**Background**
Hospitals and quarantine hotels want boxed meals brought to patients without staff entering the room. The buyer is a firm that leases delivery robots to them and repairs the robots itself. It needs a mobile manipulator: a driverless carrier with a robot arm and gripper, and a wheeled meal cabinet that the carrier takes along.

**Goals**
- Carry at least 40 lidded boxes, each 234 x 180 x 50 mm and 0.6 kg, and hand them out one at a time.
- Set a box on a table 750 mm high, its centre 750 mm from the robot's centre line. Handle up to 3.5 kg there.
- Let kitchen staff load one cabinet while the robot works with another.
- Travel at 1 m/s or more, and climb 1:12 ramps.
- Draw up sideways to a bed table in a lane 1.1 m wide.
- Work 8 hours a day on 48 V. It may recharge between meal rounds.

**Constraints**
- Pass a door 900 mm wide and 2,000 mm high, and fit a lift car 1,100 x 1,400 mm, cabinet included.
- At most 320 kg with a full load.
- Untrained people stand close by: ISO 3691-4 for the vehicle, ISO/TS 15066 for the arm. A stop must hold everything still, and staff must be able to free a person or move the robot afterwards.
- Tool face to ISO 9409-1-50-4-M6, because the buyer fits other grippers too.
- Indoor use, with spilt food and daily wiping with disinfectant.
- The buyer exchanges modules from its own stock for ten years, down to single arm joints.
- 100 robots a year. This is a premium product: reliability comes before cost, but tooling must suit the volume.
- The maker has a general machine shop with sheet metal, welding, printing and assembly. Its suppliers offer casting, forging, moulding, forming, extrusion, gear cutting, heat treatment, coating and circuit boards.

## Design

**What the tasks ask of the machine**

A table at 750 mm and a box 750 mm out call for a long arm on a high deck. I put the deck at 1,153 mm, which brings the shoulder axis to 1,305. Links of 425 and 395 mm, with 102 mm more at the wrist, give 922 mm of reach. With the hand pointing down on the table, the wrist lies 224 mm under the shoulder, so the tool reaches √(820² − 224²) + 102 = 891 mm.

The hard load case is the shoulder, with the arm level and 3.5 kg in the gripper. From estimated link masses it is 9.81 × (9.9 × 0.21 + 3.4 × 0.65 + 1.7 × 0.85 + 7.5 × 0.92) = about 124 N m.

**A carrier that borrows the cabinet's weight**

The cabinet must come off, so the carrier drives under it between its legs. That holds the carrier to 450 mm of width. Alone, it rights itself with only about (1,500 − 600) N × 0.11 to 0.135 m = 100 to 120 N m, because the sprung drive wheels carry 600 N on the centre line. The arm would tip it.

Ballast up to the mass limit adds only about 43 × 9.81 × 0.12 = 51 N m, which leaves little once the arm brakes, and outriggers would fill the lane. Instead, two posts 300 mm apart rise against the cabinet's floor. If the carrier starts to roll, the far post must lift a cabinet of about 100 kg. It can push with 980 × 0.276 / 0.426 = 635 N at a lever of about 0.27 m, which adds some 170 N m. That makes about 270 against the 124 N m of the arm at rest; what its braking adds has to be worked out. The arm may therefore unfold only with the cabinet there and the posts raised.

Lifting the whole cabinet and carrying it would take about 1,300 N and put that weight on a narrow base. I tow it on its own castors by two 25 mm pins. One 750 N worm jack raises pins and posts on a common bar: up is braced, 18 mm lower is towing, 58 mm lower is free. The jack holds without power, and a key through the left skirt winds it down.

**Moving sideways in a narrow lane**

Turning on the spot, the robot with its cabinet sweeps a circle of about 1.23 m, so a plain two-wheel drive fails in a 1.1 m lane. Mecanum wheels would move it sideways, but their small rollers suit sills and lift gaps badly. I use two steered hub-motor wheels of 150 mm on the centre line, 465 mm apart, with four castors.

- **Speed:** 900°/s at 75 mm radius is 1.18 m/s.
- **Ramp:** a full robot of 277 kg needs 226 N for 1:12 and about 54 N for rolling. The motors give 2 × 25 / 0.075 = 667 N, so grip decides: 280 / 600 asks for a friction of 0.47.
- **Travel:** with castors about 924 mm apart, the crest and foot of the ramp ask the front wheel for about 16 mm each way. It has 20 down and 16 up, on four springs of about 42 N per wheel.
- **Steering:** a 6 N m gear motor through 24 and 96 teeth gives about 22 N m after losses, at 90°/s.

**Bringing the boxes to the arm**

The arm can't reach down into a deep cabinet behind its own tower. Two ball screw lifts raise the stacks instead, and a pusher on a small gantry feeds the top boxes forward to the window. Between the lowest platform and the guides' tops there are 610 mm, so twelve boxes stand in each of four stacks: 48. A full lift carries 24 × 0.6 × 9.81 = 141 N plus its platform, against 400 N rated. The boxes hang 190 mm before its carriage and 148 mm beside it, so 27 and 21 N m also load the guide; the supplier must still say whether it bears them.

The cabinet is welded from steel sheet and box section, then powder coated. Its 8 mm floor is a pan with drain plugs and closed sockets over the pin holes, so spills stay out of the lock.

**An arm of exchangeable joints**

A bought arm would save design work, but its maker would decide on spares for ten years. I build six joints in two barrel sizes, 120 and 80 mm. Each has a frameless motor, a 100:1 strain wave reducer, a spring-applied brake, two encoders and its driver under one cap.

| Joint | Need, hand down | Rated |
|---|---|---|
| Shoulder | 124 N m | 137 N m |
| Elbow | 51 N m | 67 N m |
| Wrist 1 | 8 N m | 10 N m |

The shoulder takes a larger reducer and a longer motor in the same barrel. Its 2 N m brake holds 200 N m through the gearing.

The links are aluminium tubes, bonded and dowelled to their end pieces. At the shoulder's 200 N m peak, the upper tube's thinnest seat, 88.9 over 84 mm, less its two 4 mm dowel holes, sees about 15 MPa. The forearm's, 75 over 71 mm, sees about 21 at the elbow's 157 N m peak. Three times that at the holes' edges is about 63, and 6061-T6 endures about 95. Housings and elbow are sand cast in A356: a die wouldn't pay at a few hundred a year, and milling from solid would waste most of the block.

**Gripping a wide, light box**

One pinion moves two racks, so the fingers centre the box. Between the pads there are 256 mm open and 206 closed, for a box of 234. The motor's 1.5 N m on a 9 mm radius gives 167 N over both racks, or about 75 N per finger after friction. Holding 3.5 kg then asks for a friction of 0.23 at the rubber pads. The fingers are 5 mm aluminium strip, 36 wide at the narrowest free section; 100 N at a lever of 98 mm bends them to about 65 MPa, where 5052-H32 endures about 115.

**Frame and skin for a hundred a year**

The base is a folded 4 mm steel tray with the battery between the wheel units. Four posts of 30 mm box section carry the deck. Sheet parts are laser cut and bent, which needs no tools of their own. Most covers are vacuum formed from ABS: a mould for forming is cheap, while injection moulds this large would not be repaid. Forming asks for draft, mostly 3°, generous edges and routed openings. Small deep shapes such as the sensor hoods are printed in resin.

**Leads that have to move**

Arm power and bus run through the hollow joint shafts, where they twist as the joints turn. Each hub motor's lead lies as a flat coil round a drum on the steering gear, so steering only bends it; a separate loop takes the suspension. The pusher motor's lead runs in a drag chain of 38 mm radius. The shoulder camera's lead twists too, over a long free length under the base.

**People nearby**

Four laser scanners look out of the nose, tail and flanks. They, the stop button and the contact strips act on one safety relay. The button and the strips make it drop the drive supply and close the brakes; the scanners make it stop the wheels, or stop the lifts and slow the arm. Hold-to-run buttons fed ahead of the main switches release the wheels, or one arm joint or the gripper at a time. Without that, the gripper's brake would keep about 75 N on a caught hand. Its driver gets supply and bus through the arm, so it is chosen like a joint and needs no button of its own.

**Assembly and service**

The welded frames are coated first. Lock, wheel units and battery then go into the tray from above, followed by the electronics panel, shells, deck and arm. Joints are built and tested on the bench and screwed on from foot to wrist. Four screws open each joint, and the electronics panel comes out backward once the back cover is off.

**Check against the brief**

- **40 boxes:** met, 48, if the lifts' guides bear them. Feeding them singly is to be tested.
- **Table reach:** met, 891 mm.
- **3.5 kg:** met by calculation with the hand pointing down. At 750 mm the shoulder needs at most 9.81 × (9.9 × 0.21 + 3.4 × 0.65 + 9.2 × 0.75) = 110 of its 137 N m. The pads' grip on a wet load is to be tested. Held level, the hand takes wrist 1 past its rated torque, so the arm's control must bar that pose with heavy loads.
- **Exchangeable cabinet:** exchange met, as the lowered pins end 5 mm under its floor. Safe loading not met: its castors have no brakes, and it could roll away while being loaded, so two must get them.
- **1 m/s:** met, 1.18 m/s.
- **1:12 ramp:** to be tested, above all on wet floors, because of the friction of 0.47. If wet tyres grip too little, the robot slides back at whoever follows, so stiffer springs must load the drive wheels more, at the castors' expense; how much has to be worked out from grip measured wet.
- **1.1 m lane:** met, 763 mm wide with the cabinet's castors swung out.
- **Door and lift car:** met, 763 wide, about 1,740 high with the arm folded, 1,132 long.
- **320 kg:** met by estimate, 255 kg with twelve meals and 277 kg full.
- **8 hours:** to be tested. With 3 Ah kept back, 27 Ah × 48 V / 8 h allows 162 W on average, and the electronics alone take about 110 W. Charging between rounds will be needed.
- **Stop and release:** stop to be tested, release not met. Arm, gripper, wheels and lifts have brakes and the lock's jack holds, but steering, bridge and pusher rely on friction. The buttons free the arm, the gripper and the wheels, not the lifts. How hard the freed fingers are to pull apart has to be tested, and someone must hold the box before they let go. A lift freed that way would sink onto a hand caught on the sill, so the lifts need a hand drive that winds them both ways. How it reaches their screws under the gantry, and gets past their shut brakes, has to be worked out; whether it holds a full lift has to be tested.
- **Safety standards:** not met. A push can tip the lone carrier, and only the scanners guard the window. The rest is to be tested.
- **Washing:** to be tested.
- **Tool face:** met, four M6 on a 50 mm circle, with a 31.5 mm pilot and a 6 mm dowel.
- **Exchange of modules:** to be tested. Each joint screws off, but the leads must first be drawn out of its shaft, and ten years of spares depend on the suppliers of motors and reducers.
- **Reliability:** to be tested, first on the leads that twist in the joints.
- **Cost:** not costed.

These weak spots remain:
- Without a cabinet the arm can't work.
- The lone carrier is tippy sideways, so sideways speed is held to 0.3 m/s, and a cross slope of about 7 to 9° would lift its castors. So would a push of 100 / 1.15 = 87 N at the deck. The nose castors, which stay ahead of the cabinet, must stand wider apart, within its width; how far has to be worked out for someone leaning on the tower, and with the stiffer springs, which lower the righting moment.
- The arm's shoulder stands in the cabinet's window, so the window has no guard of its own and relies on the scanners. These don't see a patient reaching over from bed, so safety edges on sill and bridge must stop lifts and feed. The sill has only 8 mm to the lifts' platforms, and the stack sensors stand there, so the shape of its edge has to be worked out. The pusher has no room for an edge, so the feed must push no harder than a caught hand can bear; force and stopping distance have to be tested.
- The drag chain has only 24 mm free above it, so a trial must show how far it bows up as it runs.

**Tipping, sliding, rolling away and trapped hands**

The model that follows still has the narrow nose, the soft springs, the bare window, no hand drive for the lifts and no brakes on the cabinet's castors. All five changes hold up its release.

design.py (build123d, millimetres) builds the pieces and their assembly, and ends with product, the parts list, where each made piece names the folder of its shop programs. Part 1 of 6:

FILE: design.py
"""Meal delivery mobile manipulator: a steered-wheel carrier, a six-axis arm with a box gripper, and a castered cabinet."""

import math
from collections import defaultdict
from functools import cache
from types import SimpleNamespace

from build123d import *


# ---------------------------------------------------------------- sizes: screws and fits
PITCH = {2.5: 0.45, 3: 0.5, 4: 0.7, 5: 0.8, 6: 1, 8: 1.25, 12: 1, 16: 1, 22: 1.5}
CLEAR = {2.5: 2.9, 3: 3.4, 4: 4.5, 5: 5.5, 6: 6.6, 8: 9}
CAP_HEAD = {2.5: 4.5, 3: 5.5, 4: 7, 5: 8.5, 6: 10, 8: 13}  # ISO 4762
KEY = {2.5: 2, 3: 2.5, 4: 3, 5: 4, 6: 5, 8: 6}
FLAT_KEY = {3: 2, 4: 2.5, 5: 3, 6: 4, 8: 5}  # ISO 7380 and ISO 10642
COUNTERBORE = {2.5: 5.5, 3: 6.5, 4: 8, 5: 10, 6: 11, 8: 14}
SINK, SINK_UNDER = 2.24, 0.3  # ISO 10642 head over thread, and how far it lies under a round face
SLIP = 0.04  # off the shaft of a pilot
BOND = 0.06  # off the shaft of a bonded seat
LEAD_IN = 0.5
RELIEF = 0.3  # off the end of a spigot that seats on its shoulder
DOWEL_SLOT = 2  # how much longer than wide the slot is for a dowel that only clocks
SEAT, BUSH_PRESS = 0.01, 0.06  # on the shaft of a ground k5 bearing seat, and of a turned bush
WAVE_PRESS = 0.04  # on the shoulder motor's shaft, ground s6 for the wave generator's H7 bore
RIVET_NUT, RIVET_HEAD, RIVET_NECK = {4: (6, 9), 5: (7, 11)}, 1.5, 3.5  # body and length as set; depths of the countersunk head and of the neck
CLINCH, CLINCH_SHANK = {3: (4.2, 6.3, 1.5), 4: (5.4, 7.9, 2), 6: (8.7, 11, 4)}, 0.9  # hole, body and its height
STUD, WASHER, NUT = {3: 6, 4: 8}, {4: (4.3, 9, 0.8), 6: (6.4, 12, 1.6), 8: (8.4, 16, 1.6)}, (13, 6.8)  # of a hexagon spacer; ISO 7089; ISO 4032 M8
KEYWAY = {6: (2, 1, 12), 8: (3, 1.4, 18)}  # DIN 6885: width, depth in the hub, and the key's length
BARB = 0.6
P_CLIP_WIDE, P_CLIP_T, P_CLIP_BEND, P_CLIP_GRIP, P_CLIP_HOLE, P_CLIP_REACH = 10, 1.2, 1, 2.6, 4.4, 8  # nylon, for M4; the reach is from the screw to the lead's side

# ---------------------------------------------------------------- sizes: arm
ARM_AT = (0, 285)
FOOT_HEIGHT, UPPER_ARM, FOREARM, TOOL_LENGTH = 86, 425, 395, 50
SWING, DROOP, BEND, WRIST_TURN, HAND_TURN = 15, 6.5, 28.5, 0, 0
PARKED = (150, 125, -110, 15, 0, 90)
JOINT_GAP, GASKET, GASKET_FREE, LIP_PRESS, CAP_SCREWS = 1, 2, 2.5, 0.6, 4

# Along a joint, z = 0 is the reducer's output face and z rises toward the cap.
LARGE = SimpleNamespace(
    name="Large", barrel=120, wall=4.5, length=137, cross=66, port=72, port_d=114, blend=3, opening=90, rear_bore=104,
    cap=14, cap_pcd=111, cap_screw=3, cap_screw_length=20, sleeve=4.5,
    hub=102, hub_t=11, hub_screw=4, hub_screws=8, hub_screw_z=5.5, hub_screw_length=12,
    size=25, flange=115, flange_t=9, flange_pcd=102, flange_n=12, screw=4, flange_screw=20, body=90, depth=27.5, seat=21,
    bore=29, wave=35, output=76, output_pcd=57, output_screw=16, input=42, input_pcd=35.5, input_z=54.5, input_grip=16,
    stator=85, stack=13, stack_z=58, winding=5.5, rim=2.2, stator_bore=63, rotor_bore=51,
    case_t=3, case=94, neck=90, ring_t=9, web_z=80, bearing=(25, 37, 7), shoulder=28, collar=55, shaft_bore=20, tail=24, flats=22,
    brake=80, brake_t=14, disc=58, post_pcd=70, brake_screw=20, post=12, lead_hole=8,
    tube=17, tube_stock=20, tube_bore=14, steady=(17, 23, 4), steady_z=74, motor_ring=44, output_ring=30, board=86, board_bore=20,
    plug=(13, 35, 18), plug_at=(27, -13), pins=(5.7, 4.5), bus_socket=(16.5, -8), run=49,  # Mega-Fit 2 x 2, mated; pitch and height of its lower row
    peg=20, pin_rows=(27.3, 32.8), pin_hole=1.8,  # the socket's holes in the board, from the plug's back
    play=0.1, lead=1.6, lead_rise=17, motor_socket=(-3, 36.5, 0, 3.96), brake_socket=(-30, -19, 0, 2),  # x, y, angle and pitch
    rated=67, peak=157, speed=180, amps=9.2, brake_watts=8)
SMALL = SimpleNamespace(
    name="Small", barrel=80, wall=4, length=103, cross=50, port=52, port_d=75, blend=3, opening=56, rear_bore=66,
    cap=11, cap_pcd=73, cap_screw=2.5, cap_screw_length=16, sleeve=4,
    hub=65, hub_t=8, hub_screw=3, hub_screws=6, hub_screw_z=4.5, hub_screw_length=10,
    size=14, flange=74, flange_t=7, flange_pcd=64, flange_n=8, screw=3, flange_screw=16, body=54, depth=26, seat=19,
    bore=14, wave=18, output=45, output_pcd=34, output_screw=12, input=27, input_pcd=20.5, input_z=51.5, input_grip=12,
    stator=50, stack=8, stack_z=54, winding=4, rim=1.6, stator_bore=35, rotor_bore=26,
    case_t=2, case=58, neck=54, ring_t=8, web_z=68, bearing=(12, 21, 5), shoulder=14, collar=30, shaft_bore=9, tail=11.8, flats=10.8,
    brake=50, brake_t=11, disc=33, post_pcd=42, brake_screw=16, post=10, lead_hole=5,
    tube=8, tube_stock=10, tube_bore=6, steady=(8, 12, 3.5), steady_z=59, motor_ring=26, output_ring=15, board=56, board_bore=12,
    plug=(10, 21, 11), plug_at=(19, -12), pins=(3, 2.2), bus_socket=(10, -2), run=30,  # Micro-Fit 2 x 2, mated
    peg=12.7, pin_rows=(17, 20), pin_hole=1,
    play=SLIP, lead=1.2, lead_rise=11, motor_socket=(-14, 2.75, 90, 2.5), brake_socket=(-13.5, -14.5, 0, 2),
    rated=10, peak=28, speed=180, amps=3.4, brake_watts=4)
# The shoulder has the large joint's barrel, hub, brake and board, round a cup set of size 32 and a longer motor.
SHOULDER = SimpleNamespace(**vars(LARGE) | dict(
    name="Shoulder", size=32, flange=112, flange_pcd=100, screw=5, flange_screw=55, screw_z=13, seat=56,
    bore=30, pilot=(108, 2), cup=80, cup_z=22, wave=32, wave_z=41, nose=26, front_bearing=(30, 42, 7), shield=87, boss=48,
    stack=23, stack_z=65, case=90.4, ring_t=10, web_z=95, steady_z=84,
    rated=137, peak=200, speed=95))
RATIO, INPUT_SCREWS, INPUT_SCREW, INPUT_PILOT, POSTS, POST_SCREW = 100, 6, 3, 2.5, 3, 3
POST_ANGLE, LEAD_ANGLE, AIR_GAP, BEARING_LIP, BOARD_T, READER_GAP = 60, 90, 0.6, 1.5, 1.6, 3
OUTPUT_STEP, OUTPUT_PILOT, BEARING_FLOAT, SEAL_DEPTH, LINER, RING_LIP = 2.5, 2, 0.5, 6, 2, 1
DISC_PLAY = 0.2  # off the motor shaft's flats, on which the brake's disc floats
# The trunk's flexing cores: diameter, and place in the cable tube. 3.3 mm2 to the elbow, 0.8 mm2 on from its fused outlet
TRUNK = {"black": (3.6, 1.2, -1.9), "red": (3.6, 1.2, 1.9), "green": (3, -1.8, 0)}
WRIST_TRUNK = {"black": (1.8, 0.6, -1), "red": (1.8, 0.6, 1), "green": (1.6, -1, 0)}
OUTLET_AT, MATED = (-16, -13), {"PH": (2, 8), "XH": (2.5, 10), "VH": (3.96, 17)}  # pitch and mated height of the JST plugs
for J in (LARGE, SMALL, SHOULDER):
    J.kit = LARGE if J is SHOULDER else J  # whose hub, seals, brake, encoders, board and cap it takes
    J.seal = J.kit.flange + 0.4
    J.recess = J.flange if J is SHOULDER else J.seal
    J.ring_z = J.seat + J.case_t
    J.brake_z = J.web_z + J.bearing[2] + BEARING_LIP
    J.post_z = J.brake_z + J.brake_t
    J.board_z = J.post_z + J.post
    J.track_z = J.board_z - READER_GAP
    J.shaft_end = J.post_z + 3.5

FOOT_D, FOOT_TOP, FOOT_RIM, FOOT_PCD, FOOT_BOLT, FOOT_BORE, FOOT_ROOM = 149, 117, 10, 132, 8, 84, 106
FOOT_DOWEL, FOOT_DOWEL_ROOM, LINK_DOWEL, LINK_DOWEL_Z = (6, 12), 7, 4, 12
UPPER_TUBE, UPPER_WALL, UPPER_SEAT, COLLAR_LENGTH, COLLAR_BORE = 90, 3, 89, 18, 80
FORE_TUBE, FORE_WALL, FORE_SEAT, PLUG_FLANGE, PLUG_LENGTH, PLUG_BORE = 75, 2.5, 71, 2, 24, 50
ELBOW_REACH, ELBOW_BEND, ELBOW_CUFF, ELBOW_STEP, ELBOW_WALL, ELBOW_FULL = 105, 91, 14, 0.2, 5, 2.5
TOOL_BAND, TOOL_BODY, TOOL_NECK, TOOL_ROOM, LIGHT_RING, SOCKET_Z, SOCKET_ANGLES = 10, 70, 36, 54, 6, 25, (180, 320)
TOOL_FLOOR, TOOL_BOARD, TOOL_POST, TOOL_POSTS, LAMP_HOLE, LAMP_Z, LAMP_HOLDER, LAMP_PCD = 35, 52, 3, (42, 2, 67.5), 4, 14, 4.5, 41
TOOL_SOCKETS = {"supply": (1, 0), "bus": (-6.5, 0), "gripper": (-13.5, 0), "light barrier": (12, -10)}  # their rows lie along y
LAMP_ANGLES = (20, 130, 205, 295)
ISO_FACE, ISO_PCD, ISO_SCREW, ISO_PILOT, ISO_DOWEL = 63, 50, 6, 31.5, 6  # ISO 9409-1-50-4-M6
CAMERA_SUPPLY, CAMERA_SUPPLY_AT = (56, 34, 16), (-130, 335)
BALL, BALL_OUT, BALL_Z, BALL_LOOK, CRADLE, TIE_Z, TIE_WIDE = 82, 104, 106, (32, 12), (52, 44), (2, 130), 4.8
BALL_LEAD_HOLE, CRADLE_HOLE, BALL_LEAD_AT, BALL_LEAD_DROP = 6, 12, (-2.4, 3.2), 310  # the camera's lead: its place in the base's cable tube, and how far it hangs under the deck

# ---------------------------------------------------------------- sizes: gripper, z = 0 at the tool flange
GRIP_SIZE, GRIP_CORNER, GRIP_PLATE, GRIP_CASE, GRIP_BLOCK, GRIP_FLOOR = (96, 76), 6, 10, 52, 26, 6
GRIP_SCREWS, GRIP_POCKET, GRIP_ROOM, GRIP_LEAD = (84, 60), (74, 70), (72, 66), 7
GRIP_MOTOR, GRIP_MOTOR_PCD, GRIP_PILOT, GRIP_SHAFT = ((45, 26), (43, 18), (26, 14)), 28, 22, 6  # diameter and length of gearbox, flat motor and brake
BRAKE_POCKET, GRIP_DRIVER, GRIP_DRIVER_X, GRIP_DRIVER_SCREWS = (28, 7), (8, 34, 30), -28, 16
BLOCK_SCREWS = 52
RAIL_Y, RAIL, RAIL_SCREWS, SLIDER, SLIDER_HOLES, SLIDER_TOP = 22, (70, 9, 6.5), (-30, -10, 10, 30), (40, 20, 8), (16, 15), 10  # MGN9H
RACK_MODULE, RACK_GAPS, PINION_TEETH, JAW, JAW_SCREWS, STROKE = 1, 13, 18, (44, 26, 11), 32, 25
FINGER_T, FINGER_SPAN, FINGER_DROP, FINGER_WIDE, PADDLE, PAD = 5, 264, 142, 40, (54, 72), (50, 56, 4)
BARRIER, CLIP, CLIP_X, CLIP_EYE = (11, 20, 32), (10, 10, 8), (84, 104), (2.6, 5)

# ---------------------------------------------------------------- sizes: carrier frame, y = 0 at the tower's face
WIDTH = 450
TRAY_HALF, TRAY_T, TRAY_Y, TRAY_Z = 184, 4, (152, 872), (56, 254)
SHELF_T, SHELF_Z, SHELF_REACH, SHELF_LIP = 6, 112, 172, 62
TUBE, TUBE_WALL, POST_Y, POST_Z, RAIL_Z = 30, 2, (205, 413), (70, 1133), (640, 1087)
POST_X = TRAY_HALF - TRAY_T - TUBE / 2
HEAD_PLATE, DECK_PLATE, DECK_T, DECK_BOLTS, DECK_BORE, CAMERA_LEAD_X = 8, (428, 230), 12, (260, 150), 60, -96
DECK_Y, DECK_SIZE, DECK_RIM, DECK_CORNER, DECK_WINDOW, DECK_SEAM = 306, (WIDTH, 256), 43, 36, (404, 206), 185
DECK_Z = POST_Z[1] + HEAD_PLATE + DECK_T
SHEET_T = 2
SHEET_PLAY = 0.5  # on each side of a channel that goes over or into the coated frame
NOSE_CASTOR = SimpleNamespace(name="Carrier", wheel=75, wide=46, height=SHELF_Z, trail=25, plate=82, holes=66, screw=6, screw_length=10)
NOSE_CASTOR_AT, SCANNER_Y, SCANNER, SCANNER_SCREWS = (120, 50), 22, (62, 48), 40
TAIL_CASTOR_X, SHELF_LEAD_Z, CHARGER_LEAD_X, TRAY_LEAD_Z = 160, 151, 40, 125  # the tail's castors swivel through the carrier's whole width
FLANK_AT, FLANK_SEAT, FLANK_ROOM, FLANK_WINDOW, SCAN_RISE = (189, 760, 153), (58, 66), (72, 58), (610, 850), 32  # a scanner in each flank, under the cabinet
CARRIER_Z, CARRIER_SCREW_Z = (305, 1036), (340, 700, 1000)
PANEL_Z, PANEL_SCREW_Z = (300, 1070), (320, 700, 1050)
COVER_Y, COVER_LIP, COVER_SCREW_Y, COVER_SCREW_Z = (432, 1044), 224, (480, 700, 840), 237
COVER_HALF = TRAY_HALF + SHEET_PLAY + SHEET_T

# ---------------------------------------------------------------- sizes: steered wheels, battery and lock
UNIT_Y, WHEEL, WHEEL_WIDE, WHEEL_HOLE = (300, 765), 150, 60, 184
AXLE, AXLE_FLANGE, AXLE_PCD, AXLE_THREAD, AXLE_SHIM, FORK_T, FORK_WIDE, FORK_Z, FORK_TOP = 72, 44, 30, 12, 1, 6, 60, 158, (100, 90, 8)
LEAD_SLOT, LEAD_BORE, LEAD_NOTCH, SHIELD, SHIELD_SCREWS = 8, 28, (20, 14), (66, 34, 1.5), ((-25, 0), (25, -11), (25, 11))
SLEW, SLEW_SPLIT, SLEW_ROLLER, SLEW_PCD, SLEW_SCREWS, SLEW_SINK, SLEW_STEP = (55, 120, 15), 85, 6, (65, 105), 8, (9.5, 5.4), 2
UNIT_PLATE, UNIT_T, PILLARS, PILLAR, PILLAR_FOOT, PILLAR_TOP = (292, 204), 8, (250, 140), 16, 22, 246
STEER_MODULE, STEER_TEETH, STEER_PINION, GEAR_T, GEAR_LIFT, GEAR_HOLES = 2, 96, 24, 10, 16, (6, 132, 36)
STEER_MOTOR, STEER_MOTOR_LENGTH, STEER_PCD, STEER_PILOT, STEER_SHAFT = 42, 112, 35, 25, 8
STEER_RING, STEER_READER, STEER_READER_SCREWS, STEER_LEAD_X, MOTOR_HOLE = (94, 6), (14, 16, 6.5), (-56, 13), -80, 52
BUSH, BUSH_FLANGE, BUSH_DROP, PILLAR_PLAY, SPRUNG = 22, (34, 3), 40, 0.4, (-20, 16)  # the foot and the crest of a 1:12 ramp ask 16 each way
SPRING, SPRING_WIRE, SPRING_COILS, SPRING_FREE, SPRING_CAP = 32, 2, 8, 108, (34, 4)  # 42 N each: the wheels bear 600 N to drive with, and the castors 920 N to stand on
GUARD_OUTLINE = ((-104, -102), (40, -102), (152, -20), (152, 20), (40, 102), (-104, 102))
GUARD_T, GUARD_POST, GUARD_SCREWS = 1, 25, ((-88, -88), (-88, 88))
HUB_LEAD, STEER_LEAD, READER_LEAD = 5, 4, 2  # high-flex leads
DRUM, DRUM_HIGH, DRUM_FLOOR, DRUM_LIP, DRUM_WALL, DRUM_MOUTH, DRUM_PLAY = 80, 18, 8, 4, 2, (-25, 6), 1
COIL_START, COIL_QUARTERS, COIL_STEP, COIL_ENTRY = 45, 5, 8, 21  # the hub motor's lead round the drum; each quarter turn lies one step further out
HUB_CLIP_X, STEER_CLIP_AT, WALL_CLIP_Z, HUB_LOOP, STEER_LOOP = -10, (70, -96), 239, (90, 70), 55  # the service loops' reach, and the radius of the hub motor's
UNIT_Z = FORK_Z + FORK_TOP[2] + SLEW_STEP + SLEW[2]
STEER_CENTRES = STEER_MODULE * (STEER_TEETH + STEER_PINION) / 2
BATTERY, BATTERY_Y, BATTERY_PLUG, BATTERY_PLUG_AT = (290, 150, 180), 507, (40, 22, 30), (-110, 170)
BATTERY_STOP, BATTERY_PAD, PAD_FITTED, STRAP_WIDE, STRAP_FOOT, STRAP_SCREWS = (160, 50, 4), (120, 40, 6), 4, 60, 27, (330, 36)
LOCK_Y, LOCK_PINS, LOCK_PIN, LOCK_POINT, LOCK_TIP, LOCK_BAR, LOCK_BAR_Z = 625, 180, 25, (8, 12), 343, (340, 44, 12), 211
# Raised, the lock's posts brace the carrier under the cabinet; LOCK_TOW lower, the cabinet rides free on the pins; at LOCK_FREE they are out.
# The rest of the stroke lies above, for an uneven floor and for what tray, pads and tyres give.
LOCK_STROKE, LOCK_TOW, LOCK_FREE, BRACES, BRACE, BRACE_PAD, LOCK_ROOM = 64, 18, 58, 300, 20, 4, 3
LOCK_GUIDE, LOCK_GUIDE_Z, LOCK_BUSH, LOCK_FOOT, LOCK_SCREWS, LOCK_SCREW_Y = (50, 16), 246, (32, 39, 16.5, 3.5), (84, 60, 6), 66, -12
JACK, JACK_Y, JACK_WORM, JACK_SCREW, JACK_MOTOR, JACK_NUT, JACK_NUT_SCREWS = (50, 60, 56), 8, (20, 31), 16, (42, 115), (48, 12, 28, 35), 38
HAND_SHAFT, HAND_KEY, HAND_HOLE = (10, 150), 6, 12  # the worm's free end, for a hexagon key through the left skirt
CONTACT_X, CONTACT_HEAD, CONTACT_STEM, CONTACT_SLEEVE, CONTACT_THREAD, CONTACT_BUSH = 44, (28, 24), 12, 14.5, 14, (16, 22, 18, 2)
CONTACT_TRAVEL, CONTACT_SPRING = (-4, 37), (18, 1.4, 14, 105)  # towing and a ramp's crest ask 33; outside, wire, coils and free length, for 16 to 39 N
CONTACT_PLATE, CONTACT_FLANGE, CONTACT_BACK, CONTACT_SCREWS, CONTACT_BOSS = 36, (76, 46, 10), (30, 20), 54, 8
BUFFER, BUFFER_STUD, BUFFERS, DOCK_SENSOR, DOCK_SENSOR_AT = 15, (4, 10), {"Dock buffer": (325, 25), "Lean buffer": (1080, 8)}, (12, 21, 25), (100, 325)

# ---------------------------------------------------------------- sizes: carrier skin
SKIN, DRAFT, RUN_ON = 3, 3, 10  # wall, draft, and how far a cover runs on past its rim before it is trimmed
TOWER_HALF, TOWER_ROUND, TOWER_BACK, SHELL_DEPTH, SHELL_Z = 205, 21, 430, 32, (295, 772)
HEAD_EDGE, HEAD_SLOPE, HEAD_BACK, HEAD_DRAFT, HEAD_CORNER, SHELL_EAR = 1054, 17.5, 180, 1, 24, 10
GLUE_LINE, SEAM = 0.1, 0.5
CONSOLE_Z, CONSOLE_SIDE = 1030, 30  # the seam between head and console
LEDGE = (22, 36)
SCREEN, EYE_Z, TOUCH, TOUCH_AT = (226, 140), 913, (226, 116), 108
STOP_AT, READER_AT, READER, BUTTONS_AT, BUTTON = (-160, 142), (152, 138), (54, 50), ((160, 48), (-171, 66), (-137, 66), (-154, 48)), 16
RELEASES_AT = (BUTTONS_AT[-1], BUTTONS_AT[0])  # of the arm's brakes, and of the wheels'
SCOOP, SCOOP_Z, DEPTH_CAMERA, DEPTH_CAMERA_Z = (244, 180), 1032, (92, 18), 1012
SCOOP_PLAY = 0.6  # off the printed scoop's width, beyond its glue line
SCOOP_CAMERA_AT = (60, SHELL_DEPTH, SCOOP_Z + 14)
HOOD_TILT, HOOD_WINDOW, HOOD_WALL, FLOOR_SENSOR = 40, (13, -11), 2, (32, 16, 12)
HOOD, HOOD_AT, SONAR, SONAR_Z, NOSE_SONAR = (42, 30), (111, 560), (54, 24), 532, (116, 191)
SIDE_X, SIDE_DEPTH = 206, 10
SIDE_OUTLINE = ((34, 350), (362, 555), (362, 1110), (198, 1110), (34, 1044))
SIDE_SCREWS, GRILLE_AT, SIDE_SLOT = ((205, 1087), (335, 1087), (250, 640), (335, 640)), (113, 990), (289, 1028)
GRILLE_DISH = (104, 84, 3)
RIB_OUTLINE, RIB_T, RIB_BEVEL = ((34, 332), (74, 332), (376, 522), (376, 618), (34, 404)), 10, 7
RIB_SEAM, RIB_SEAM_AT, RIB_SEAM_ANGLE = (120, 2, 1), (195, 456), 122
GUSSET_OUTLINE = ((34, 286), (200, 263), (412, 263), (412, 600), (365, 600), (365, 553), (34, 346))
GUSSET_SCREWS, SWITCH_AT, SWITCH, SWITCH_DEEP = ((205, 285), (390, 285), (390, 500)), (270, 400), (48, 60), 25
BACK_Y, BACK_Z, BACK_SCREW_Z, VENT_Z = 364, (263, 1112), (340, 680, 1020), (380, 960)
SKIRT_X, SKIRT_ROUND, SKIRT_EDGE = 187, 32, 24
SKIRT_OUTLINE = ((-19, 48), (1046, 48), (1046, 262), (30, 262))
SKIRT_SCREWS, SLOT_Z, SLOT_END, RING, RING_AT = ((349, 149), (580, 149), (820, 149)), (118, 170), (136, 152, 30), (140, 112), (112, 146)
NOSE_Y, NOSE_HALF, NOSE_CORNER, NOSE_ARC, NOSE_Z, NOSE_STUDS = (-46, 6), 200, 50, (70, 149, 130), 172, (120, 194)
NOSE_EDGE, WING_END, WING_FOOT, WING_FALL = 10, 180, 215, 7
BRACKET_TOP, BRACKET_SCREWS, LIGHT, LIGHT_Z = 262, (200, 200), (368, 52, 8), 271
LAMP, LAMP_AT = (8, 20), (-105, 28)
BUMPER_OUTLINE, BUMPER_DEPTH, STUD_AT, STRIP, STRIP_Z = ((-208, 50), (208, 50), (182, 116), (-182, 116)), 28, (100, 84), (350, 24, 6), 89
TAIL_OUTLINE, TAIL_WINDOW, TAIL_WINDOW_Z = ((-186, 50), (186, 50), (186, 258), (-186, 258)), (336, 36), 150
TAIL_SLOT_Y, SCAN_SLOT, CASTOR_ARCH = 930, 30, (900, 80)  # where the skirts are cut away for the rear scanner and castors
CHARGE_PAD, CHARGE_SHOULDER, CHARGE_STUD, CHARGE_AT, LUG = (70, 30, 3), (14, 3.5), (8, 16), (60, 205), (16, 1.5, 28)

# Bought electronics on the tower's panel: width, height, depth, x, z
ELECTRONICS = {
    "Arm controller": (230, 150, 75, 0, 965), "Computer": (190, 120, 55, -20, 805), "Router": (36, 110, 80, 122, 805),
    "Converter": (100, 90, 38, 72, 665), "Safety relay": (36, 100, 90, -118, 665), "Wheel driver": (100, 100, 36, 72, 520),
    "Contactor": (46, 56, 60, -50, 345), "Fuse holder": (60, 26, 30, -112, 325), "Charge relay": (60, 40, 36, -112, 425),
    "Precharge resistor": (50, 20, 16, -112, 372), "Fuse block": (50, 110, 34, 8, 380), "Dock relay": (36, 60, 30, 0, 520),
    "Release relay": (27, 76, 62, 131, 965), "Distribution block": (26, 100, 30, -131, 805)}
HAND_RELAY_AT = (118, 439)  # the hand charger's own charge relay
EAR, POWER_BOARD, POWER_BOARD_AT, POWER_HOLES, POWER_POST = 9, (96, 64), (90, 375), (86, 54), 10
POWER_SOCKETS = {
    "battery": (-36, 8), "switches": (-22, -22), "24 V converter": (-4, -22), "12 V converter": (8, -22), "lock": (24, -22),
    "light": (40, -12), "fan": (40, -2), "lock signals": (39, 10)}
FAN, FAN_T, FAN_SCREWS, FAN_LEAD_X, BAFFLE, BAFFLE_Z = 80, 15, 71.5, 34, (290, 12), 586

# ---------------------------------------------------------------- sizes: cabinet
CAB_HALF, CAB_Y, CAB_Z, CAB_T, CAB_ROUND, CAB_FLOOR = 350, (475, 935), (272, 1520), 1.5, 20, 8
# At the foot of a 1:12 ramp the carrier rises 22 under the cabinet, and its deck leans 35 toward it; they have 28 and 41.
CAB_UNDER, CAB_ARCH, STRIKER = 290, 456, (380, 64, 20)  # the floor's underside, the cut-out in the walls below it, and what the buffers meet
PIN_SOCKET, DRAIN, DRAIN_Y, DRIP_HOOD, DRIP_HOOD_Z = (31, 36, 50, 54), 16, 706, (230, 70, 12, 16), 462
WINDOW_HALF, WINDOW_Z, NOTCH_HALF, NOTCH_Z, WINDOW_ROUND = 236, 1190, 324, 1443, 22
CAB_CAP, CAP_ROUND, CAB_RAIL, CAB_BACK_TOP, HATCH, HATCH_Z = (26, 30), 4, (25, 50), 1460, (536, 860), 910
LEG_X, LEG_Y, LEG_PLATE, LEG_GUSSET = 302, (498, 915), 8, (24, 26, 4)
DOCK_SCREW, DOCK_GRIP = 140, 21
CAB_CASTOR = SimpleNamespace(name="Cabinet", wheel=100, wide=46, height=146, trail=26, plate=88, holes=70, screw=8, screw_length=20)
CORNER_BOX, CORNER_T, CORNER_BOX_AT, CORNER_SOCKET = (92, 166, 45), 1.2, (283, 371), (22, -16, -8)
TERMINALS, TERMINALS_AT, TERMINAL_SCREWS = (24, 30, 14), (6, 56), (14, 20)
DIVIDER_Y, DIVIDER_Z, DIVIDER_LIP = (540, 880), (1380, 1435), 16  # it steps up behind the pusher's rearmost path
DOOR_Z, DOOR_DEPTH, DOOR_T, DOOR_GAP, HINGE, HINGE_Z, DOOR_OPEN = (450, 1460), 100, 0.8, 2, (12, 60), (450, 1430), 185
CATCH, CATCH_BLOCK, CATCH_EAR, CATCH_SCREWS, CATCH_AT, CATCH_LEAD = (60, 18, 17), 35, 3, 48, (324, 26, 950), (332, 890)
CATCH_BRACKET, STRIKE, PULL, PULL_X = (20, 24, 64), (26, 20, 50), (50, 120, 30), 290
PULL_LIP = (18, 3)
LIFT_X, LIFT, LIFT_Z, LIFT_SCREW_Z, LIFT_SLIDER, LIFT_HOLES, LIFT_ACCESS = 294, (46, 40), (405, 1425), (470, 1320), (56, 90, 12), (36, 60), 12
PLATFORM, PLATFORM_WING, PLATFORM_Z, PLATFORM_BACK, LIFT_RANGE = (230, 372, 8), (60, 44), 860, 110, (-310, 490)
GANTRY, GANTRY_Y, GANTRY_Z, GANTRY_SCREW_Y, GANTRY_SLIDER, GANTRY_HOLES = 36, (478, 916), 1468, (515, 885), (60, 7), 22
BRIDGE, BRIDGE_Y, BRIDGE_TRAVEL, PUSHER_X, PUSHER_REACH, PUSHER = (640, 40, 32), 510, 340, -215, 240, (44, 44, 116)
PUSHER_T = 4
BRIDGE_LEAD, CHAIN, CHAIN_ROOM, CHAIN_PITCH, CHAIN_BEND, CHAIN_LINKS = 4, (24, 15), (15, 10), 20, 38, (11, 6)  # links on the tray and in the bend
CHAIN_WINDOW, CHAIN_HOLE, CHAIN_SCREWS, CHAIN_Z, CHAIN_TRAY, CHAIN_CLIP = 10, 3.5, 8, 1353, (34, 20, 10), 20  # the tray's width, flange and run-on
TOW_X, TOW_WIDE, TOW_TAB, TOW_SCREW_X, TOW_SCREWS, TOW_CLIP_AT = 277, 28, (24, 26), 293, 14, (300, 548)
BRIDGE_HEADS = ((-300, -12), (300, -12), (-200, -26), (-170, -26), *[(x, -6) for x in range(-165, 166, 110)])  # screw heads on its front
MEAL_BOX, MEALS_X, MEALS_Y, MEALS_HIGH = (234, 180, 50), 146, (575, 758), 3
STACK_Z, STACK_T, STACK_PLAY, STACK_FLARE, STACK_GUIDE, INNER_GUIDE_Y, OUTER_GUIDE_Y, FIN = (540, 1160), 0.8, 2, (22, 25), 90, (600, 758), (500, 805), (20, 175, 30)
FRONT_FLARE = 12
STACK_SENSOR, DIVIDER_SENSOR, DIVIDER_SENSOR_AT = (30, 20, 6), (14, 50, 12), (-9, 1206)
CAB_UNITS, CAB_UNIT, CAB_UNIT_Z, CAB_LOOM = {"Cabinet converter": 110, "Cabinet controller": 150}, (110, 45), 385, (868, 350)  # widths; height and depth; y and z of their leads
DOCK_GUIDE, DOCK_GUIDE_Y = (20, 380, 70), 700

UP = (Align.CENTER, Align.CENTER, Align.MIN)
DOWN = (Align.CENTER, Align.CENTER, Align.MAX)
X, Y, Z = Vector(1, 0, 0), Vector(0, 1, 0), Vector(0, 0, 1)


# ---------------------------------------------------------------- shared features
def frame(at=(0, 0, 0), z=Z, x=None):
    """A place with its z along z; its x lies level unless given."""
    z = Vector(z).normalized()
    return Location(Plane(at, x or (X if abs(z.Z) > 0.99 else Z.cross(z)), z))


def polar(radius, angle, z=0):
    return Vector(radius * math.cos(math.radians(angle)), radius * math.sin(math.radians(angle)), z)


def circle_of(pcd, count, z=0, start=0):
    return [polar(pcd / 2, start + 360 * k / count, z) for k in range(count)]


def corners(size, z=0, at=(0, 0)):
    return [Vector(at[0] + i * size[0] / 2, at[1] + k * size[1] / 2, z) for i in (-1, 1) for k in (-1, 1)]


def radial(diameter, count, z):
    """Places round a cylinder, each looking outward."""
    return [frame(p, (p.X, p.Y, 0)) for p in circle_of(diameter, count, z, 180 / count)]


def under(points):
    return [frame(p, -Z) for p in points]


def half_section(*points):
    """A turned piece's half section from (diameter, z) or (diameter, z, chamfer)."""
    with BuildSketch(Plane.XZ) as section:
        Polygon(*[(p[0] / 2, p[1]) for p in points], align=None)
        for d, z, size in [p for p in points if len(p) == 3]:
            chamfer(section.vertices().sort_by_distance((d / 2, z, 0))[0], size)
    return section.sketch


def ring_section(bore, outside, z0, z1):
    return half_section((bore, z0), (outside, z0), (outside, z1), (bore, z1))


def folded(plane, path, thickness, radius=None):
    """A bent sheet's section: path is one face, and the metal lies to its left."""
    path, radius = [Vector(p) for p in path], radius or thickness
    lefts = [Z.cross((b - a).normalized()) for a, b in zip(path, path[1:])]
    other = [p + (a + b) * thickness / (1 + a.dot(b)) for p, a, b in zip(path, lefts[:1] + lefts, lefts + lefts[-1:])]
    with BuildSketch(plane) as section:
        with BuildLine():
            Polyline(*path, *other[::-1], close=True)
        make_face()
        for p, q, a, b in zip(path[1:], other[1:], lefts, lefts[1:]):
            outer, inner = (p, q) if a.cross(b).Z > 0 else (q, p)
            fillet(section.vertices().sort_by_distance(inner)[0], radius)
            fillet(section.vertices().sort_by_distance(outer)[0], radius + thickness)
    return section.sketch


def outline(points, radius, inset=0, plane=Plane.XY):
    """A polygon with round corners, drawn in by inset."""
    with BuildSketch(plane) as sketch:
        with BuildLine():
            Polyline(*points, close=True)
        make_face()
        if inset:
            offset(amount=-inset, kind=Kind.INTERSECTION)
        fillet(sketch.vertices(), radius - inset)
    return sketch.sketch


def dish(points, radius, depth, edge, inset=0, below=0):
    """The solid under a formed cover whose rim lies on z = 0; inset gives its inside, and below runs it on past the rim."""
    with BuildPart() as body:
        rim = outline(points, radius, inset - below * math.tan(math.radians(DRAFT)), Plane.XY.offset(-below))
        extrude(rim, amount=depth - inset + below, dir=Z, taper=DRAFT)
        fillet(body.faces().sort_by(Axis.Z)[-1].edges(), edge - inset)
    return body.part


def sided(points, side):
    """Points of a side view, for the right (1) or the left (-1) of the carrier."""
    return [(side * a, b) for a, b in points][::side]


def gear_outline(module, teeth, backlash, z=0):
    """Involute teeth of 20 degrees, the first on +x."""
    pitch = module * teeth / 2
    base, root, tip = pitch * math.cos(math.radians(20)), pitch - 1.25 * module, pitch + module
    involute = lambda r: math.sqrt((r / base) ** 2 - 1) - math.acos(base / r)
    half = lambda r: math.degrees((math.pi * module - 2 * backlash) / (4 * pitch) + involute(pitch) - involute(max(r, base)))
    radii = (root, max(root, base), pitch, tip)
    rise, fall = [[polar(r, way * half(r)) for r in radii] for way in (-1, 1)]
    with BuildLine() as tooth:
        for flank in (rise, fall):
            ThreePointArc(*flank[1:])
            if base > root:
                Line(*flank[:2])
        Line(rise[-1], fall[-1])
        Line(fall[0], polar(root, 360 / teeth - half(root)))
    with BuildSketch(Plane.XY.offset(z)) as sketch:
        add(Face(Wire([Rot(Z=360 * k / teeth) * edge for k in range(teeth) for edge in tooth.edges()])))
    return sketch.sketch


def flatted(diameter, across, z=0):
    """A round section with two flats."""
    with BuildSketch(Plane.XY.offset(z)) as sketch:
        Circle(diameter / 2)
        Rectangle(across, 2 * diameter, mode=Mode.INTERSECT)
    return sketch.sketch


def sunk_hole(d, depth, under=0):
    """The room of an ISO 10642 screw under z = 0."""
    head = SINK * d + 2 * under
    with BuildPart() as hole:
        revolve(half_section((0, 0), (head, 0), (CLEAR[d], (CLEAR[d] - head) / 2), (CLEAR[d], -depth), (0, -depth)), Axis.Z)
    return hole.part


# ---------------------------------------------------------------- standard parts
@cache
def make_screw(standard, d, length):
    key = (KEY if standard == "ISO4762" else FLAT_KEY)[d]
    head, top = {
        "ISO4762": ([(d, 0), (CAP_HEAD[d], 0), (CAP_HEAD[d], d, 0.1 * d)], d),
        "ISO7380": ([(d, 0), (1.9 * d, 0), (1.9 * d, 0.1 * d), (1.5 * d, 0.38 * d), (0.8 * d, 0.55 * d)], 0.55 * d),
        "ISO10642": ([(d, (1 - SINK) * d / 2), (SINK * d, 0)], 0)}[standard]
    with BuildPart() as screw:
        revolve(half_section((0, -length), (d, -length, 0.12 * d), *head, (0, top)), Axis.Z)
        with BuildSketch(Plane.XY.offset(top)):
            RegularPolygon(key / 2, 6, major_radius=False)
        extrude(amount=-0.4 * d, mode=Mode.SUBTRACT)
    return screw.part


@cache
def make_rivet_nut(d):  # the fold behind the wall is left out
    body, length = RIVET_NUT[d]
    with BuildPart() as nut:
        revolve(half_section((d, -length), (body, -length), (body, -RIVET_HEAD), (body + 2 * RIVET_HEAD, 0), (d + 0.7, 0), (d + 0.7, -RIVET_NECK), (d, -RIVET_NECK)), Axis.Z)
    return nut.part


@cache
def make_clinch_nut(d):
    hole, body, high = CLINCH[d]
    with BuildPart() as nut:
        revolve(half_section((d, -CLINCH_SHANK), (hole, -CLINCH_SHANK), (hole, 0), (body, 0), (body, high), (d, high)), Axis.Z)
    return nut.part


def make_foot(d, high):
    with BuildPart() as foot:
        Cylinder(d / 2, high, align=DOWN)
    return foot.part


def make_washer(d):
    with BuildPart() as washer:
        revolve(ring_section(*WASHER[d][:2], 0, WASHER[d][2]), Axis.Z)
    return washer.part


@cache
def make_grommet(hole, wall):
    with BuildPart() as grommet:
        revolve(half_section((hole - 2, -wall - 2), (hole, -wall - 2), (hole + 2 * BARB, -wall), (hole, -wall), (hole, 0), (hole + 4, 0), (hole + 4, 1.5, 0.5), (hole - 2, 1.5)), Axis.Z)
    return grommet.part


def clip_eye(d):
    return Vector(P_CLIP_REACH + d / 2, 0, P_CLIP_T + d / 2)


@cache
def make_p_clip(d):
    """Its screw stands at the origin, and the lead runs along y."""
    eye, loop, bend = clip_eye(d), (d + P_CLIP_T) / 2, P_CLIP_BEND + P_CLIP_T / 2
    end, lower, upper = -P_CLIP_WIDE / 2, P_CLIP_T / 2, P_CLIP_GRIP - P_CLIP_T / 2
    fall = math.degrees(math.asin((eye.Z - upper - bend) / (loop + bend)))
    knee = eye.X - polar(loop + bend, fall).X
    with BuildPart() as clip:
        with BuildLine(Plane.XZ) as band:
            Line((end, lower), (eye.X, lower))
            CenterArc((eye.X, eye.Z), loop, -90, 270 + fall)
            CenterArc((knee, upper + bend), bend, fall, -90 - fall)
            Line((knee, upper), (end, upper))
        with BuildSketch(Plane((end, 0, lower), Y, X)):
            Rectangle(P_CLIP_WIDE, P_CLIP_T)
        sweep(path=band.line)
        Hole(P_CLIP_HOLE / 2)
        fillet(clip.edges().filter_by(Axis.Z).group_by(Axis.X)[0], 0.4 * P_CLIP_WIDE)
    return clip.part


@cache
def make_set_screw(d, length):
    with BuildPart() as screw:
        revolve(half_section((0, -length), (d, -length, 0.15 * d), (d, 0), (0, 0)), Axis.Z)
        with BuildSketch():
            RegularPolygon(d / 4, 6, major_radius=False)
        extrude(amount=-d / 2, mode=Mode.SUBTRACT)
    return screw.part


@cache
def make_standoff(d, length):
    with BuildPart() as standoff:
        with BuildSketch():
            RegularPolygon(CAP_HEAD[d] / 2, 6, major_radius=False)
        extrude(amount=length)
        Cylinder(d / 2, STUD[d], align=DOWN)
        with Locations((0, 0, length)):
            Hole(d / 2, STUD[d])
    return standoff.part


@cache
def make_nut(d, across, high):
    with BuildPart() as nut:
        with BuildSketch():
            RegularPolygon(across / 2, 6, major_radius=False)
            Circle(d / 2, mode=Mode.SUBTRACT)
        extrude(amount=high)
    return nut.part


@cache
def make_bonding_collar(length):
    with BuildPart() as collar:
        Cylinder(4, length, align=UP)
        with Locations((0, 0, length)):
            Cylinder(7, 1.2, align=DOWN)
        with Locations(frame(z=-Z)):
            Hole(2, 10)
    return collar.part


@cache
def make_ring(bore, outside, height):
    with BuildPart() as ring:
        Cylinder(outside / 2, height, align=UP)
        Hole(bore / 2)
    return ring.part


@cache
def make_dowel(d, length):
    with BuildPart() as dowel:
        Cylinder(d / 2, length, align=UP)
        chamfer(dowel.edges().filter_by(GeomType.CIRCLE), LEAD_IN)
    return dowel.part


# ---------------------------------------------------------------- arm joints, in two barrels
def port_frame(j):
    """Where the next link meets a housing; z looks out of the port."""
    return frame((j.port, 0, j.cross), X, Z)


def port_cut(j, diameter=None):
    """The seat of a hub under z = 0, and the ring of screws that holds it."""
    diameter = diameter or j.port_d
    with BuildPart() as cut:
        revolve(half_section((0, 0), (j.hub + 2 * LEAD_IN, 0), (j.hub, -LEAD_IN), (j.hub, -j.hub_t), (0, -j.hub_t)), Axis.Z)
        with Locations(*radial(diameter, j.hub_screws, -j.hub_screw_z)):
            add(sunk_hole(j.hub_screw, (diameter - j.hub) / 2 + 1, SINK_UNDER))
    return cut.part


def spigot_section(j, bore):
    """A link's spigot, from its bore round its free end up to z = 0; it stands clear of the port's floor."""
    end = RELIEF - j.hub_t
    return [(bore, end, LEAD_IN), (j.hub - j.play, end, LEAD_IN), (j.hub - j.play, 0)]


def housing_outside(j, stock=0):
    with BuildPart() as body:
        with Locations((0, 0, JOINT_GAP - stock)):
            Cylinder(j.barrel / 2, j.length - JOINT_GAP + 2 * stock, align=UP)
        with BuildSketch(Plane.YZ):
            with Locations((0, j.cross)):
                Circle(j.port_d / 2)
        extrude(amount=j.port + stock)
        fillet(body.edges().filter_by(GeomType.BSPLINE), j.blend)
    return body.part


def housing_room(j, stock=0):
    """The barrel's inside and the opening to its port; stock is left on the faces that are bored."""
    inside, ring_end, recess = j.barrel - 2 * j.wall, j.ring_z + j.ring_t, j.recess - 2 * stock
    with BuildPart() as room:
        revolve(half_section((0, -stock), (recess, -stock), (recess, j.ring_z - stock), (j.case - 2 * stock, j.ring_z - stock), (j.case - 2 * stock, ring_end),
                             (inside, ring_end, 2), (inside, j.length - 14), (j.rear_bore, j.length - 10), (j.rear_bore, j.length + stock), (0, j.length + stock)), Axis.Z)
        with BuildSketch(Plane.YZ.offset(j.case / 4)):
            with Locations((0, j.cross)):
                Circle(j.opening / 2)
            with Locations((0, ring_end + 0.5)):
                Rectangle(j.barrel, j.barrel, align=(Align.CENTER, Align.MAX), mode=Mode.SUBTRACT)
        extrude(amount=j.port + stock - j.case / 4)
    return room.part

def make_housing(j):
    with BuildPart() as housing:
        add(housing_outside(j))
        add(housing_room(j), mode=Mode.SUBTRACT)
        Cylinder(j.seal / 2, SEAL_DEPTH, align=UP, mode=Mode.SUBTRACT)
        with Locations(port_frame(j)):
            add(port_cut(j), mode=Mode.SUBTRACT)
        with Locations(*[frame(p, -Z) for p in circle_of(j.flange_pcd, j.flange_n, j.ring_z)]):
            Hole(j.screw / 2, j.ring_t + 0.5)
        with Locations(*circle_of(j.cap_pcd, CAP_SCREWS, j.length, 45)):
            Hole(j.cap_screw / 2, 9)
    return housing.part


BALL_LEAD_PORT = frame((-LARGE.barrel / 2, 0, BALL_Z), -X)


def make_base_housing():
    with BuildPart() as housing:
        add(make_housing(LARGE))
        with Locations(BALL_LEAD_PORT):  # the camera's lead goes in behind its cradle
            Hole(BALL_LEAD_HOLE / 2, 2 * LARGE.wall)
    return housing.part


def make_reducer(j):
    """The bought unit stands with its flange on z = 0 and its output up."""
    with BuildPart() as case:
        with Locations((0, 0, -j.depth)):
            Cylinder(j.body / 2, j.depth + j.seat - OUTPUT_STEP, align=UP)
        chamfer(case.edges().filter_by(GeomType.CIRCLE), 0.8)
        Cylinder(j.flange / 2, j.flange_t, align=UP)
        with Locations(*circle_of(j.flange_pcd, j.flange_n, j.flange_t)):
            Hole((j.screw + 0.5) / 2, j.flange_t)
        revolve(ring_section(j.body - 0.8, j.body + 2, -0.8 * j.depth, 0.5 - 0.8 * j.depth), Axis.Z, mode=Mode.SUBTRACT)  # joint of the input cover
        with Locations(*circle_of(0.86 * j.body, 6, -j.depth, 30)):  # sunk screws of the cover
            Cylinder(0.035 * j.body, 4, mode=Mode.SUBTRACT)
        with Locations((0, 0, 2)):  # the output turns in here, on its rollers
            Cylinder(j.output / 2 + 0.45, j.seat, align=UP, mode=Mode.SUBTRACT)
        Hole(j.wave / 2 + 0.45)
    return case.part


def make_reducer_output(j):
    with BuildPart() as output:
        with Locations((0, 0, 2.3)):
            Cylinder(j.output / 2, j.seat - 2.3, align=UP)
        chamfer(output.edges().filter_by(GeomType.CIRCLE), 0.3)
        with Locations(*circle_of(j.output_pcd, j.flange_n, j.seat)):
            Hole(j.screw / 2, 1.5 * j.screw)
        with Locations((0, 0, j.seat)):
            Cylinder(j.wave / 2 + 2.5, 2, mode=Mode.SUBTRACT)  # seat of the shaft's seal
        Hole(j.wave / 2 + 0.45)
    return output.part


def make_wave_generator(j):
    low = j.seat - j.input_z
    with BuildPart() as shaft:
        with Locations((0, 0, low)):
            Cylinder(j.wave / 2, j.input_z + 1, align=UP)
            Cylinder(j.input / 2, -j.depth - 0.4 - low, align=UP)
        with Locations(*circle_of(j.input_pcd, INPUT_SCREWS, low)):
            Cylinder(INPUT_SCREW / 2, 9, mode=Mode.SUBTRACT)
        Hole(j.bore / 2)
        chamfer(shaft.faces().sort_by(Axis.Z)[-1].edges(), 0.5)
    return shaft.part


def make_cup_set_case(j):
    """The shoulder's circular spline, with the outer ring of its crossed roller bearing."""
    outside, race, room, pilot, step = j.flange - SLIP, j.output + 0.9, j.cup + 0.9, j.pilot[0] - SLIP, j.seat - j.pilot[1]
    with BuildPart() as case:
        revolve(half_section((race, SEAL_DEPTH), (outside, SEAL_DEPTH, LEAD_IN), (outside, step, 0.3), (pilot, step), (pilot, j.seat, 0.3),
                             (room, j.seat), (room, j.cup_z - 0.3), (race, j.cup_z - 0.3)), Axis.Z)
        with Locations(*under(circle_of(j.flange_pcd, j.flange_n, SEAL_DEPTH))):
            CounterBoreHole(CLEAR[j.screw] / 2, COUNTERBORE[j.screw] / 2 - 0.25, j.screw_z - SEAL_DEPTH)
    return case.part


def make_cup_set_output(j):
    """The flexspline's cup on the bearing's inner ring."""
    with BuildPart() as output:
        revolve(half_section((j.bore, 0, LEAD_IN), (j.output, 0, 0.3), (j.output, j.cup_z), (j.cup, j.cup_z), (j.cup, j.seat - 1), (j.cup - 1, j.seat - 1),
                             (j.cup - 1, j.cup_z + 1), (j.bore, j.cup_z + 1)), Axis.Z)
        with Locations(*under(circle_of(j.output_pcd, j.flange_n))):
            Hole(j.kit.screw / 2, 1.5 * j.kit.screw)
    return output.part


def make_cup_set_wave(j):
    """Its hub stops on the inner ring of the motor's front bearing."""
    hub_end = j.seat + BEARING_LIP
    with BuildPart() as wave:
        revolve(half_section((j.nose, j.wave_z), (j.cup - 1.9, j.wave_z, LEAD_IN), (j.cup - 1.9, j.seat - 2), (j.wave, j.seat - 2), (j.wave, hub_end), (j.nose, hub_end, 0.3)), Axis.Z)
    return wave.part


def make_motor_shield(j):
    """It carries the front bearing; its rim is clamped between the motor case and the reducer."""
    _, outside, wide = j.front_bearing
    seat, rim, lip = outside + BOND / 2, j.shield - SLIP, j.seat + BEARING_LIP
    with BuildPart() as shield:
        revolve(half_section((outside - 3, j.seat), (rim, j.seat), (rim, j.ring_z, 0.3), (j.boss, j.ring_z), (j.boss, lip + wide - 0.5), (seat, lip + wide - 0.5, LEAD_IN),
                             (seat, lip), (outside - 3, lip)), Axis.Z)
    return shield.part


def make_motor_case(j):
    """The bearing's seat is deeper than the bearing, which is bonded where the shaft puts it."""
    stack_end, seat_end, room = j.stack_z + j.stack, j.web_z + j.bearing[2] + BEARING_FLOAT, j.stator - 2 * j.rim + 1.4
    if j is SHOULDER:  # its lip centres it on the reducer's pilot, and stands clear of the housing's bore
        mouth, cup_end, flange, lip = j.shield, j.ring_z, j.flange - 4 * j.play, j.seat - j.pilot[1] + 0.5
        outside = [(j.pilot[0] + SLIP / 2, j.seat), (j.pilot[0] + SLIP / 2, lip, 0.3), (flange, lip), (flange, j.ring_z, 0.3), (j.neck, j.ring_z)]
    else:
        mouth, cup_end = j.body, j.seat + j.depth + 1
        outside = [(j.flange, j.seat), (j.flange, j.ring_z), (j.case - SLIP, j.ring_z), (j.case - SLIP, cup_end + 1), (j.neck, cup_end + 4)]
    with BuildPart() as case:
        revolve(half_section((mouth, j.seat, LEAD_IN), *outside,
                             (j.neck, j.brake_z, LEAD_IN), (j.bearing[1] - 3, j.brake_z), (j.bearing[1] - 3, seat_end), (j.bearing[1] + BOND / 2, seat_end), (j.bearing[1] + BOND / 2, j.web_z, LEAD_IN),
                             (room, j.web_z), (room, stack_end), (j.stator, stack_end), (j.stator, cup_end, 0.3), (mouth, cup_end)), Axis.Z)
        with Locations(*circle_of(j.flange_pcd, j.flange_n, j.ring_z)):
            Hole(CLEAR[j.screw] / 2, j.case_t)
        with Locations(*circle_of(j.post_pcd, POSTS, j.brake_z)):
            Hole(POST_SCREW / 2, j.brake_z - j.web_z)
        with Locations(polar(j.post_pcd / 2, LEAD_ANGLE, j.brake_z)):
            Hole(j.lead_hole / 2, j.brake_z - j.web_z)
    return case.part


def make_stator(j):
    coil, stack_end = j.stator - 2 * j.rim, j.stack_z + j.stack
    with BuildPart() as stator:
        revolve(ring_section(j.stator_bore, j.stator - BOND, j.stack_z, stack_end), Axis.Z)
        revolve(ring_section(j.stator_bore + 1, coil, j.stack_z - j.winding, stack_end + j.winding), Axis.Z)
    return stator.part


def make_rotor(j):
    with BuildPart() as rotor:
        revolve(ring_section(j.rotor_bore, j.stator_bore - 2 * AIR_GAP, j.stack_z, j.stack_z + j.stack), Axis.Z)
    return rotor.part


def make_motor_shaft(j, stock=0):
    """stock is left on the seats that are ground; a counterbore from the front takes the cable tube's bearing."""
    seat_end, seat, steady, steady_end = j.web_z + j.bearing[2], j.bearing[0] + SEAT + 2 * stock, j.steady[1] + BOND / 2, j.steady_z + j.steady[2]
    hub = j.rotor_bore - BOND
    if j is SHOULDER:  # the wave generator is pressed on its nose, and the rotor goes on from the front
        nose, front, front_z, hub_end = j.nose + WAVE_PRESS + 2 * stock, j.front_bearing[0] + SEAT + 2 * stock, j.seat + BEARING_LIP, j.stack_z + j.stack
        start = [(steady, j.wave_z, 0.3), (nose, j.wave_z, 0.3), (nose, front_z + 0.2), (front, front_z + 0.2, 0.3), (front, front_z + j.front_bearing[2]), (j.front_bearing[0] + 3, front_z + j.front_bearing[2]),
                 (j.front_bearing[0] + 3, j.stack_z), (hub, j.stack_z, 0.3), (hub, hub_end), (j.collar, hub_end), (j.collar, hub_end + 3), (j.shoulder, hub_end + 3)]
    else:
        front_z, hub_end = j.input_z - INPUT_PILOT, j.input_z + j.input_grip
        start = [(steady, j.input_z, 0.3), (j.input, j.input_z), (j.input, front_z, 0.3), (j.collar, front_z), (j.collar, j.stack_z), (hub, j.stack_z), (hub, hub_end, 0.3), (j.shoulder, hub_end)]
    with BuildPart() as shaft:
        revolve(half_section(*start, (j.shoulder, j.web_z), (seat, j.web_z), (seat, seat_end), (j.tail - BOND, seat_end + 0.5), (j.tail - BOND, j.shaft_end, 0.3),
                             (j.shaft_bore, j.shaft_end), (j.shaft_bore, steady_end + 1), (steady - 1.5, steady_end), (steady, steady_end)), Axis.Z)
        if j is not SHOULDER:
            with Locations(*circle_of(j.input_pcd, INPUT_SCREWS, hub_end)):
                Hole(CLEAR[INPUT_SCREW] / 2, j.input_grip)
        with BuildSketch(Plane.XY.offset(j.brake_z + 1)):  # two flats drive the brake's disc
            Circle(j.tail)
            Rectangle(j.flats - DISC_PLAY, 2 * j.tail, mode=Mode.SUBTRACT)
        extrude(amount=j.shaft_end - j.brake_z, mode=Mode.SUBTRACT)
    return shaft.part


def make_brake(j):
    with BuildPart() as brake:
        revolve(ring_section(j.tail + 2, j.brake, j.brake_z, j.post_z), Axis.Z)
        revolve(ring_section(j.tail, j.disc + 1, j.brake_z + 2, j.brake_z + 5.4), Axis.Z, mode=Mode.SUBTRACT)
        with Locations(*circle_of(j.post_pcd, POSTS, j.post_z)):
            Hole(CLEAR[POST_SCREW] / 2)
        with Locations(*circle_of(j.post_pcd, POSTS, j.post_z, POST_ANGLE)):
            Hole(POST_SCREW / 2, STUD[POST_SCREW] + 1)
        with Locations(polar(j.post_pcd / 2, LEAD_ANGLE, j.post_z)):
            Hole(j.lead_hole / 2)
    return brake.part


def make_brake_disc(j):
    with BuildPart() as disc:
        revolve(ring_section(0, j.disc, j.brake_z + 2.2, j.brake_z + 5.2), Axis.Z)
        extrude(flatted(j.tail, j.flats, j.brake_z), amount=j.brake_t, mode=Mode.SUBTRACT)
    return disc.part


def make_motor_encoder_ring(j):
    with BuildPart() as ring:
        revolve(half_section((j.tail, j.post_z + 0.5), (j.motor_ring, j.post_z + 0.5), (j.motor_ring, j.track_z), (j.output_ring + 2, j.track_z),
                             (j.output_ring + 2, j.shaft_end), (j.tail, j.shaft_end)), Axis.Z)
    return ring.part


def make_output_encoder_ring(j):
    """Its lip seats on the end of the cable tube."""
    low, lip = j.shaft_end + 0.5, j.track_z - RING_LIP
    with BuildPart() as ring:
        revolve(half_section((j.tube, low, 0.3), (j.output_ring, low), (j.output_ring, j.track_z), (j.tube_bore, j.track_z, 0.3), (j.tube_bore, lip), (j.tube, lip)), Axis.Z)
    return ring.part


def make_encoder_reader(j):
    with BuildPart() as reader:
        with Locations((-j.board_bore / 2, 0, j.board_z)):
            Box((j.motor_ring - j.board_bore) / 2, 8, READER_GAP - 0.5, align=(Align.MAX, Align.CENTER, Align.MAX))
    return reader.part


def make_driver_board(j):
    with BuildPart() as board:
        Cylinder(j.board / 2, BOARD_T, align=UP)
        Hole(j.board_bore / 2)
        with Locations(*circle_of(j.post_pcd, POSTS, 0, POST_ANGLE)):
            Hole(1.6)
        with Locations(j.plug_at):
            with Locations((0, j.peg)):
                Hole(1.5)
            with Locations(*[at for row in j.pin_rows for at in pair(j.pins[0] / 2, row)]):
                Hole(j.pin_hole / 2)
    return board.part


def make_joint_plug(j):
    """A right-angle socket with its plug, whose cores leave toward -y."""
    wide, long, high = j.plug
    with BuildPart() as plug:
        with Locations((*j.plug_at, j.board_z + BOARD_T)):
            Box(wide, long, high - 3, align=(Align.CENTER, Align.MIN, Align.MIN))
            Box(wide / 3, long / 2, high, align=(Align.CENTER, Align.MIN, Align.MIN))  # the latch
    return plug.part


def make_output_hub(j):
    with BuildPart() as hub:
        revolve(half_section((j.tube, -j.hub_t, 0.3), (j.hub - j.play, -j.hub_t, LEAD_IN), (j.hub - j.play, OUTPUT_PILOT), (j.output + SLIP / 2, OUTPUT_PILOT, 0.3), (j.output + SLIP / 2, 0), (j.wave + 2, 0),
                             (j.wave + 2, -1.5), (j.tube, -1.5, 0.3)), Axis.Z)
        with Locations(*circle_of(j.output_pcd, j.flange_n)):
            Hole(CLEAR[j.screw] / 2, j.hub_t)
        with Locations(*radial(j.hub, j.hub_screws, -j.hub_screw_z)):
            Hole(j.hub_screw / 2, 2 * j.hub_screw)
    return hub.part


def make_cable_tube(j):
    """Its shoulder seats on the hub; its long journal runs in a ball bearing in the motor shaft, and carries the output's encoder ring."""
    seat, start, end = j.tube - BOND / 2, LINER - j.hub_t, j.track_z - RING_LIP
    with BuildPart() as tube:
        revolve(half_section((j.tube_bore, start), (seat, start, 0.3), (seat, -1.5), (j.tube_stock, -1.5), (j.tube_stock, j.steady_z - 1), (seat, j.steady_z - 1), (seat, end, 0.3), (j.tube_bore, end)), Axis.Z)
    return tube.part


def make_tube_liner(j):
    """It rounds the cable tube's mouth, where the twisting leads bear."""
    outside = j.tube - BOND
    with BuildPart() as liner:
        revolve(half_section((j.tube_bore, LINER), (j.tube_bore, -1, 0.6), (j.tube + 4, -1), (j.tube + 4, 0), (outside, 0), (outside, LINER)), Axis.Z)
    return liner.part


def make_lip_seal(j):
    """As sold: its rim is larger than the recess, and its lip reaches into the face that it runs on."""
    rim = j.seal + 0.4
    with BuildPart() as seal:
        revolve(half_section((rim, 5, 0.4), (rim, JOINT_GAP), (j.port_d - 2, JOINT_GAP), (j.hub + 4, -LIP_PRESS), (j.hub + 2, -LIP_PRESS), (j.hub + 5, 5)), Axis.Z)
    return seal.part


def make_gasket(j):
    """As cut; the cap squeezes it by a fifth, down to the sleeves in its holes."""
    with BuildPart() as gasket:
        Cylinder(j.barrel / 2, GASKET_FREE, align=UP)
        Hole(j.rear_bore / 2)
        with Locations(*circle_of(j.cap_pcd, CAP_SCREWS, 0, 45)):
            Hole(j.sleeve / 2)
    return gasket.part


def make_cap(j):
    with BuildPart() as cap:
        revolve(half_section((j.rear_bore - 3, 0, LEAD_IN), (j.barrel, 0, 0.3), (j.barrel, j.cap, 2), (0, j.cap), (0, j.cap - 2), (j.rear_bore - 3, j.cap - 2)), Axis.Z)
        with Locations(*circle_of(j.cap_pcd, CAP_SCREWS, j.cap, 45)):
            CounterBoreHole(CLEAR[j.cap_screw] / 2, COUNTERBORE[j.cap_screw] / 2, j.cap_screw + 1)
    return cap.part


# ---------------------------------------------------------------- arm links
def dowel_slot(d, pcd):
    """A slot on +x that points at the axis: its dowel sets the angle, and leaves the distance free."""
    with BuildSketch() as slot:
        with Locations((pcd / 2, 0)):
            SlotCenterToCenter(DOWEL_SLOT, d + SLIP)
    return slot.sketch
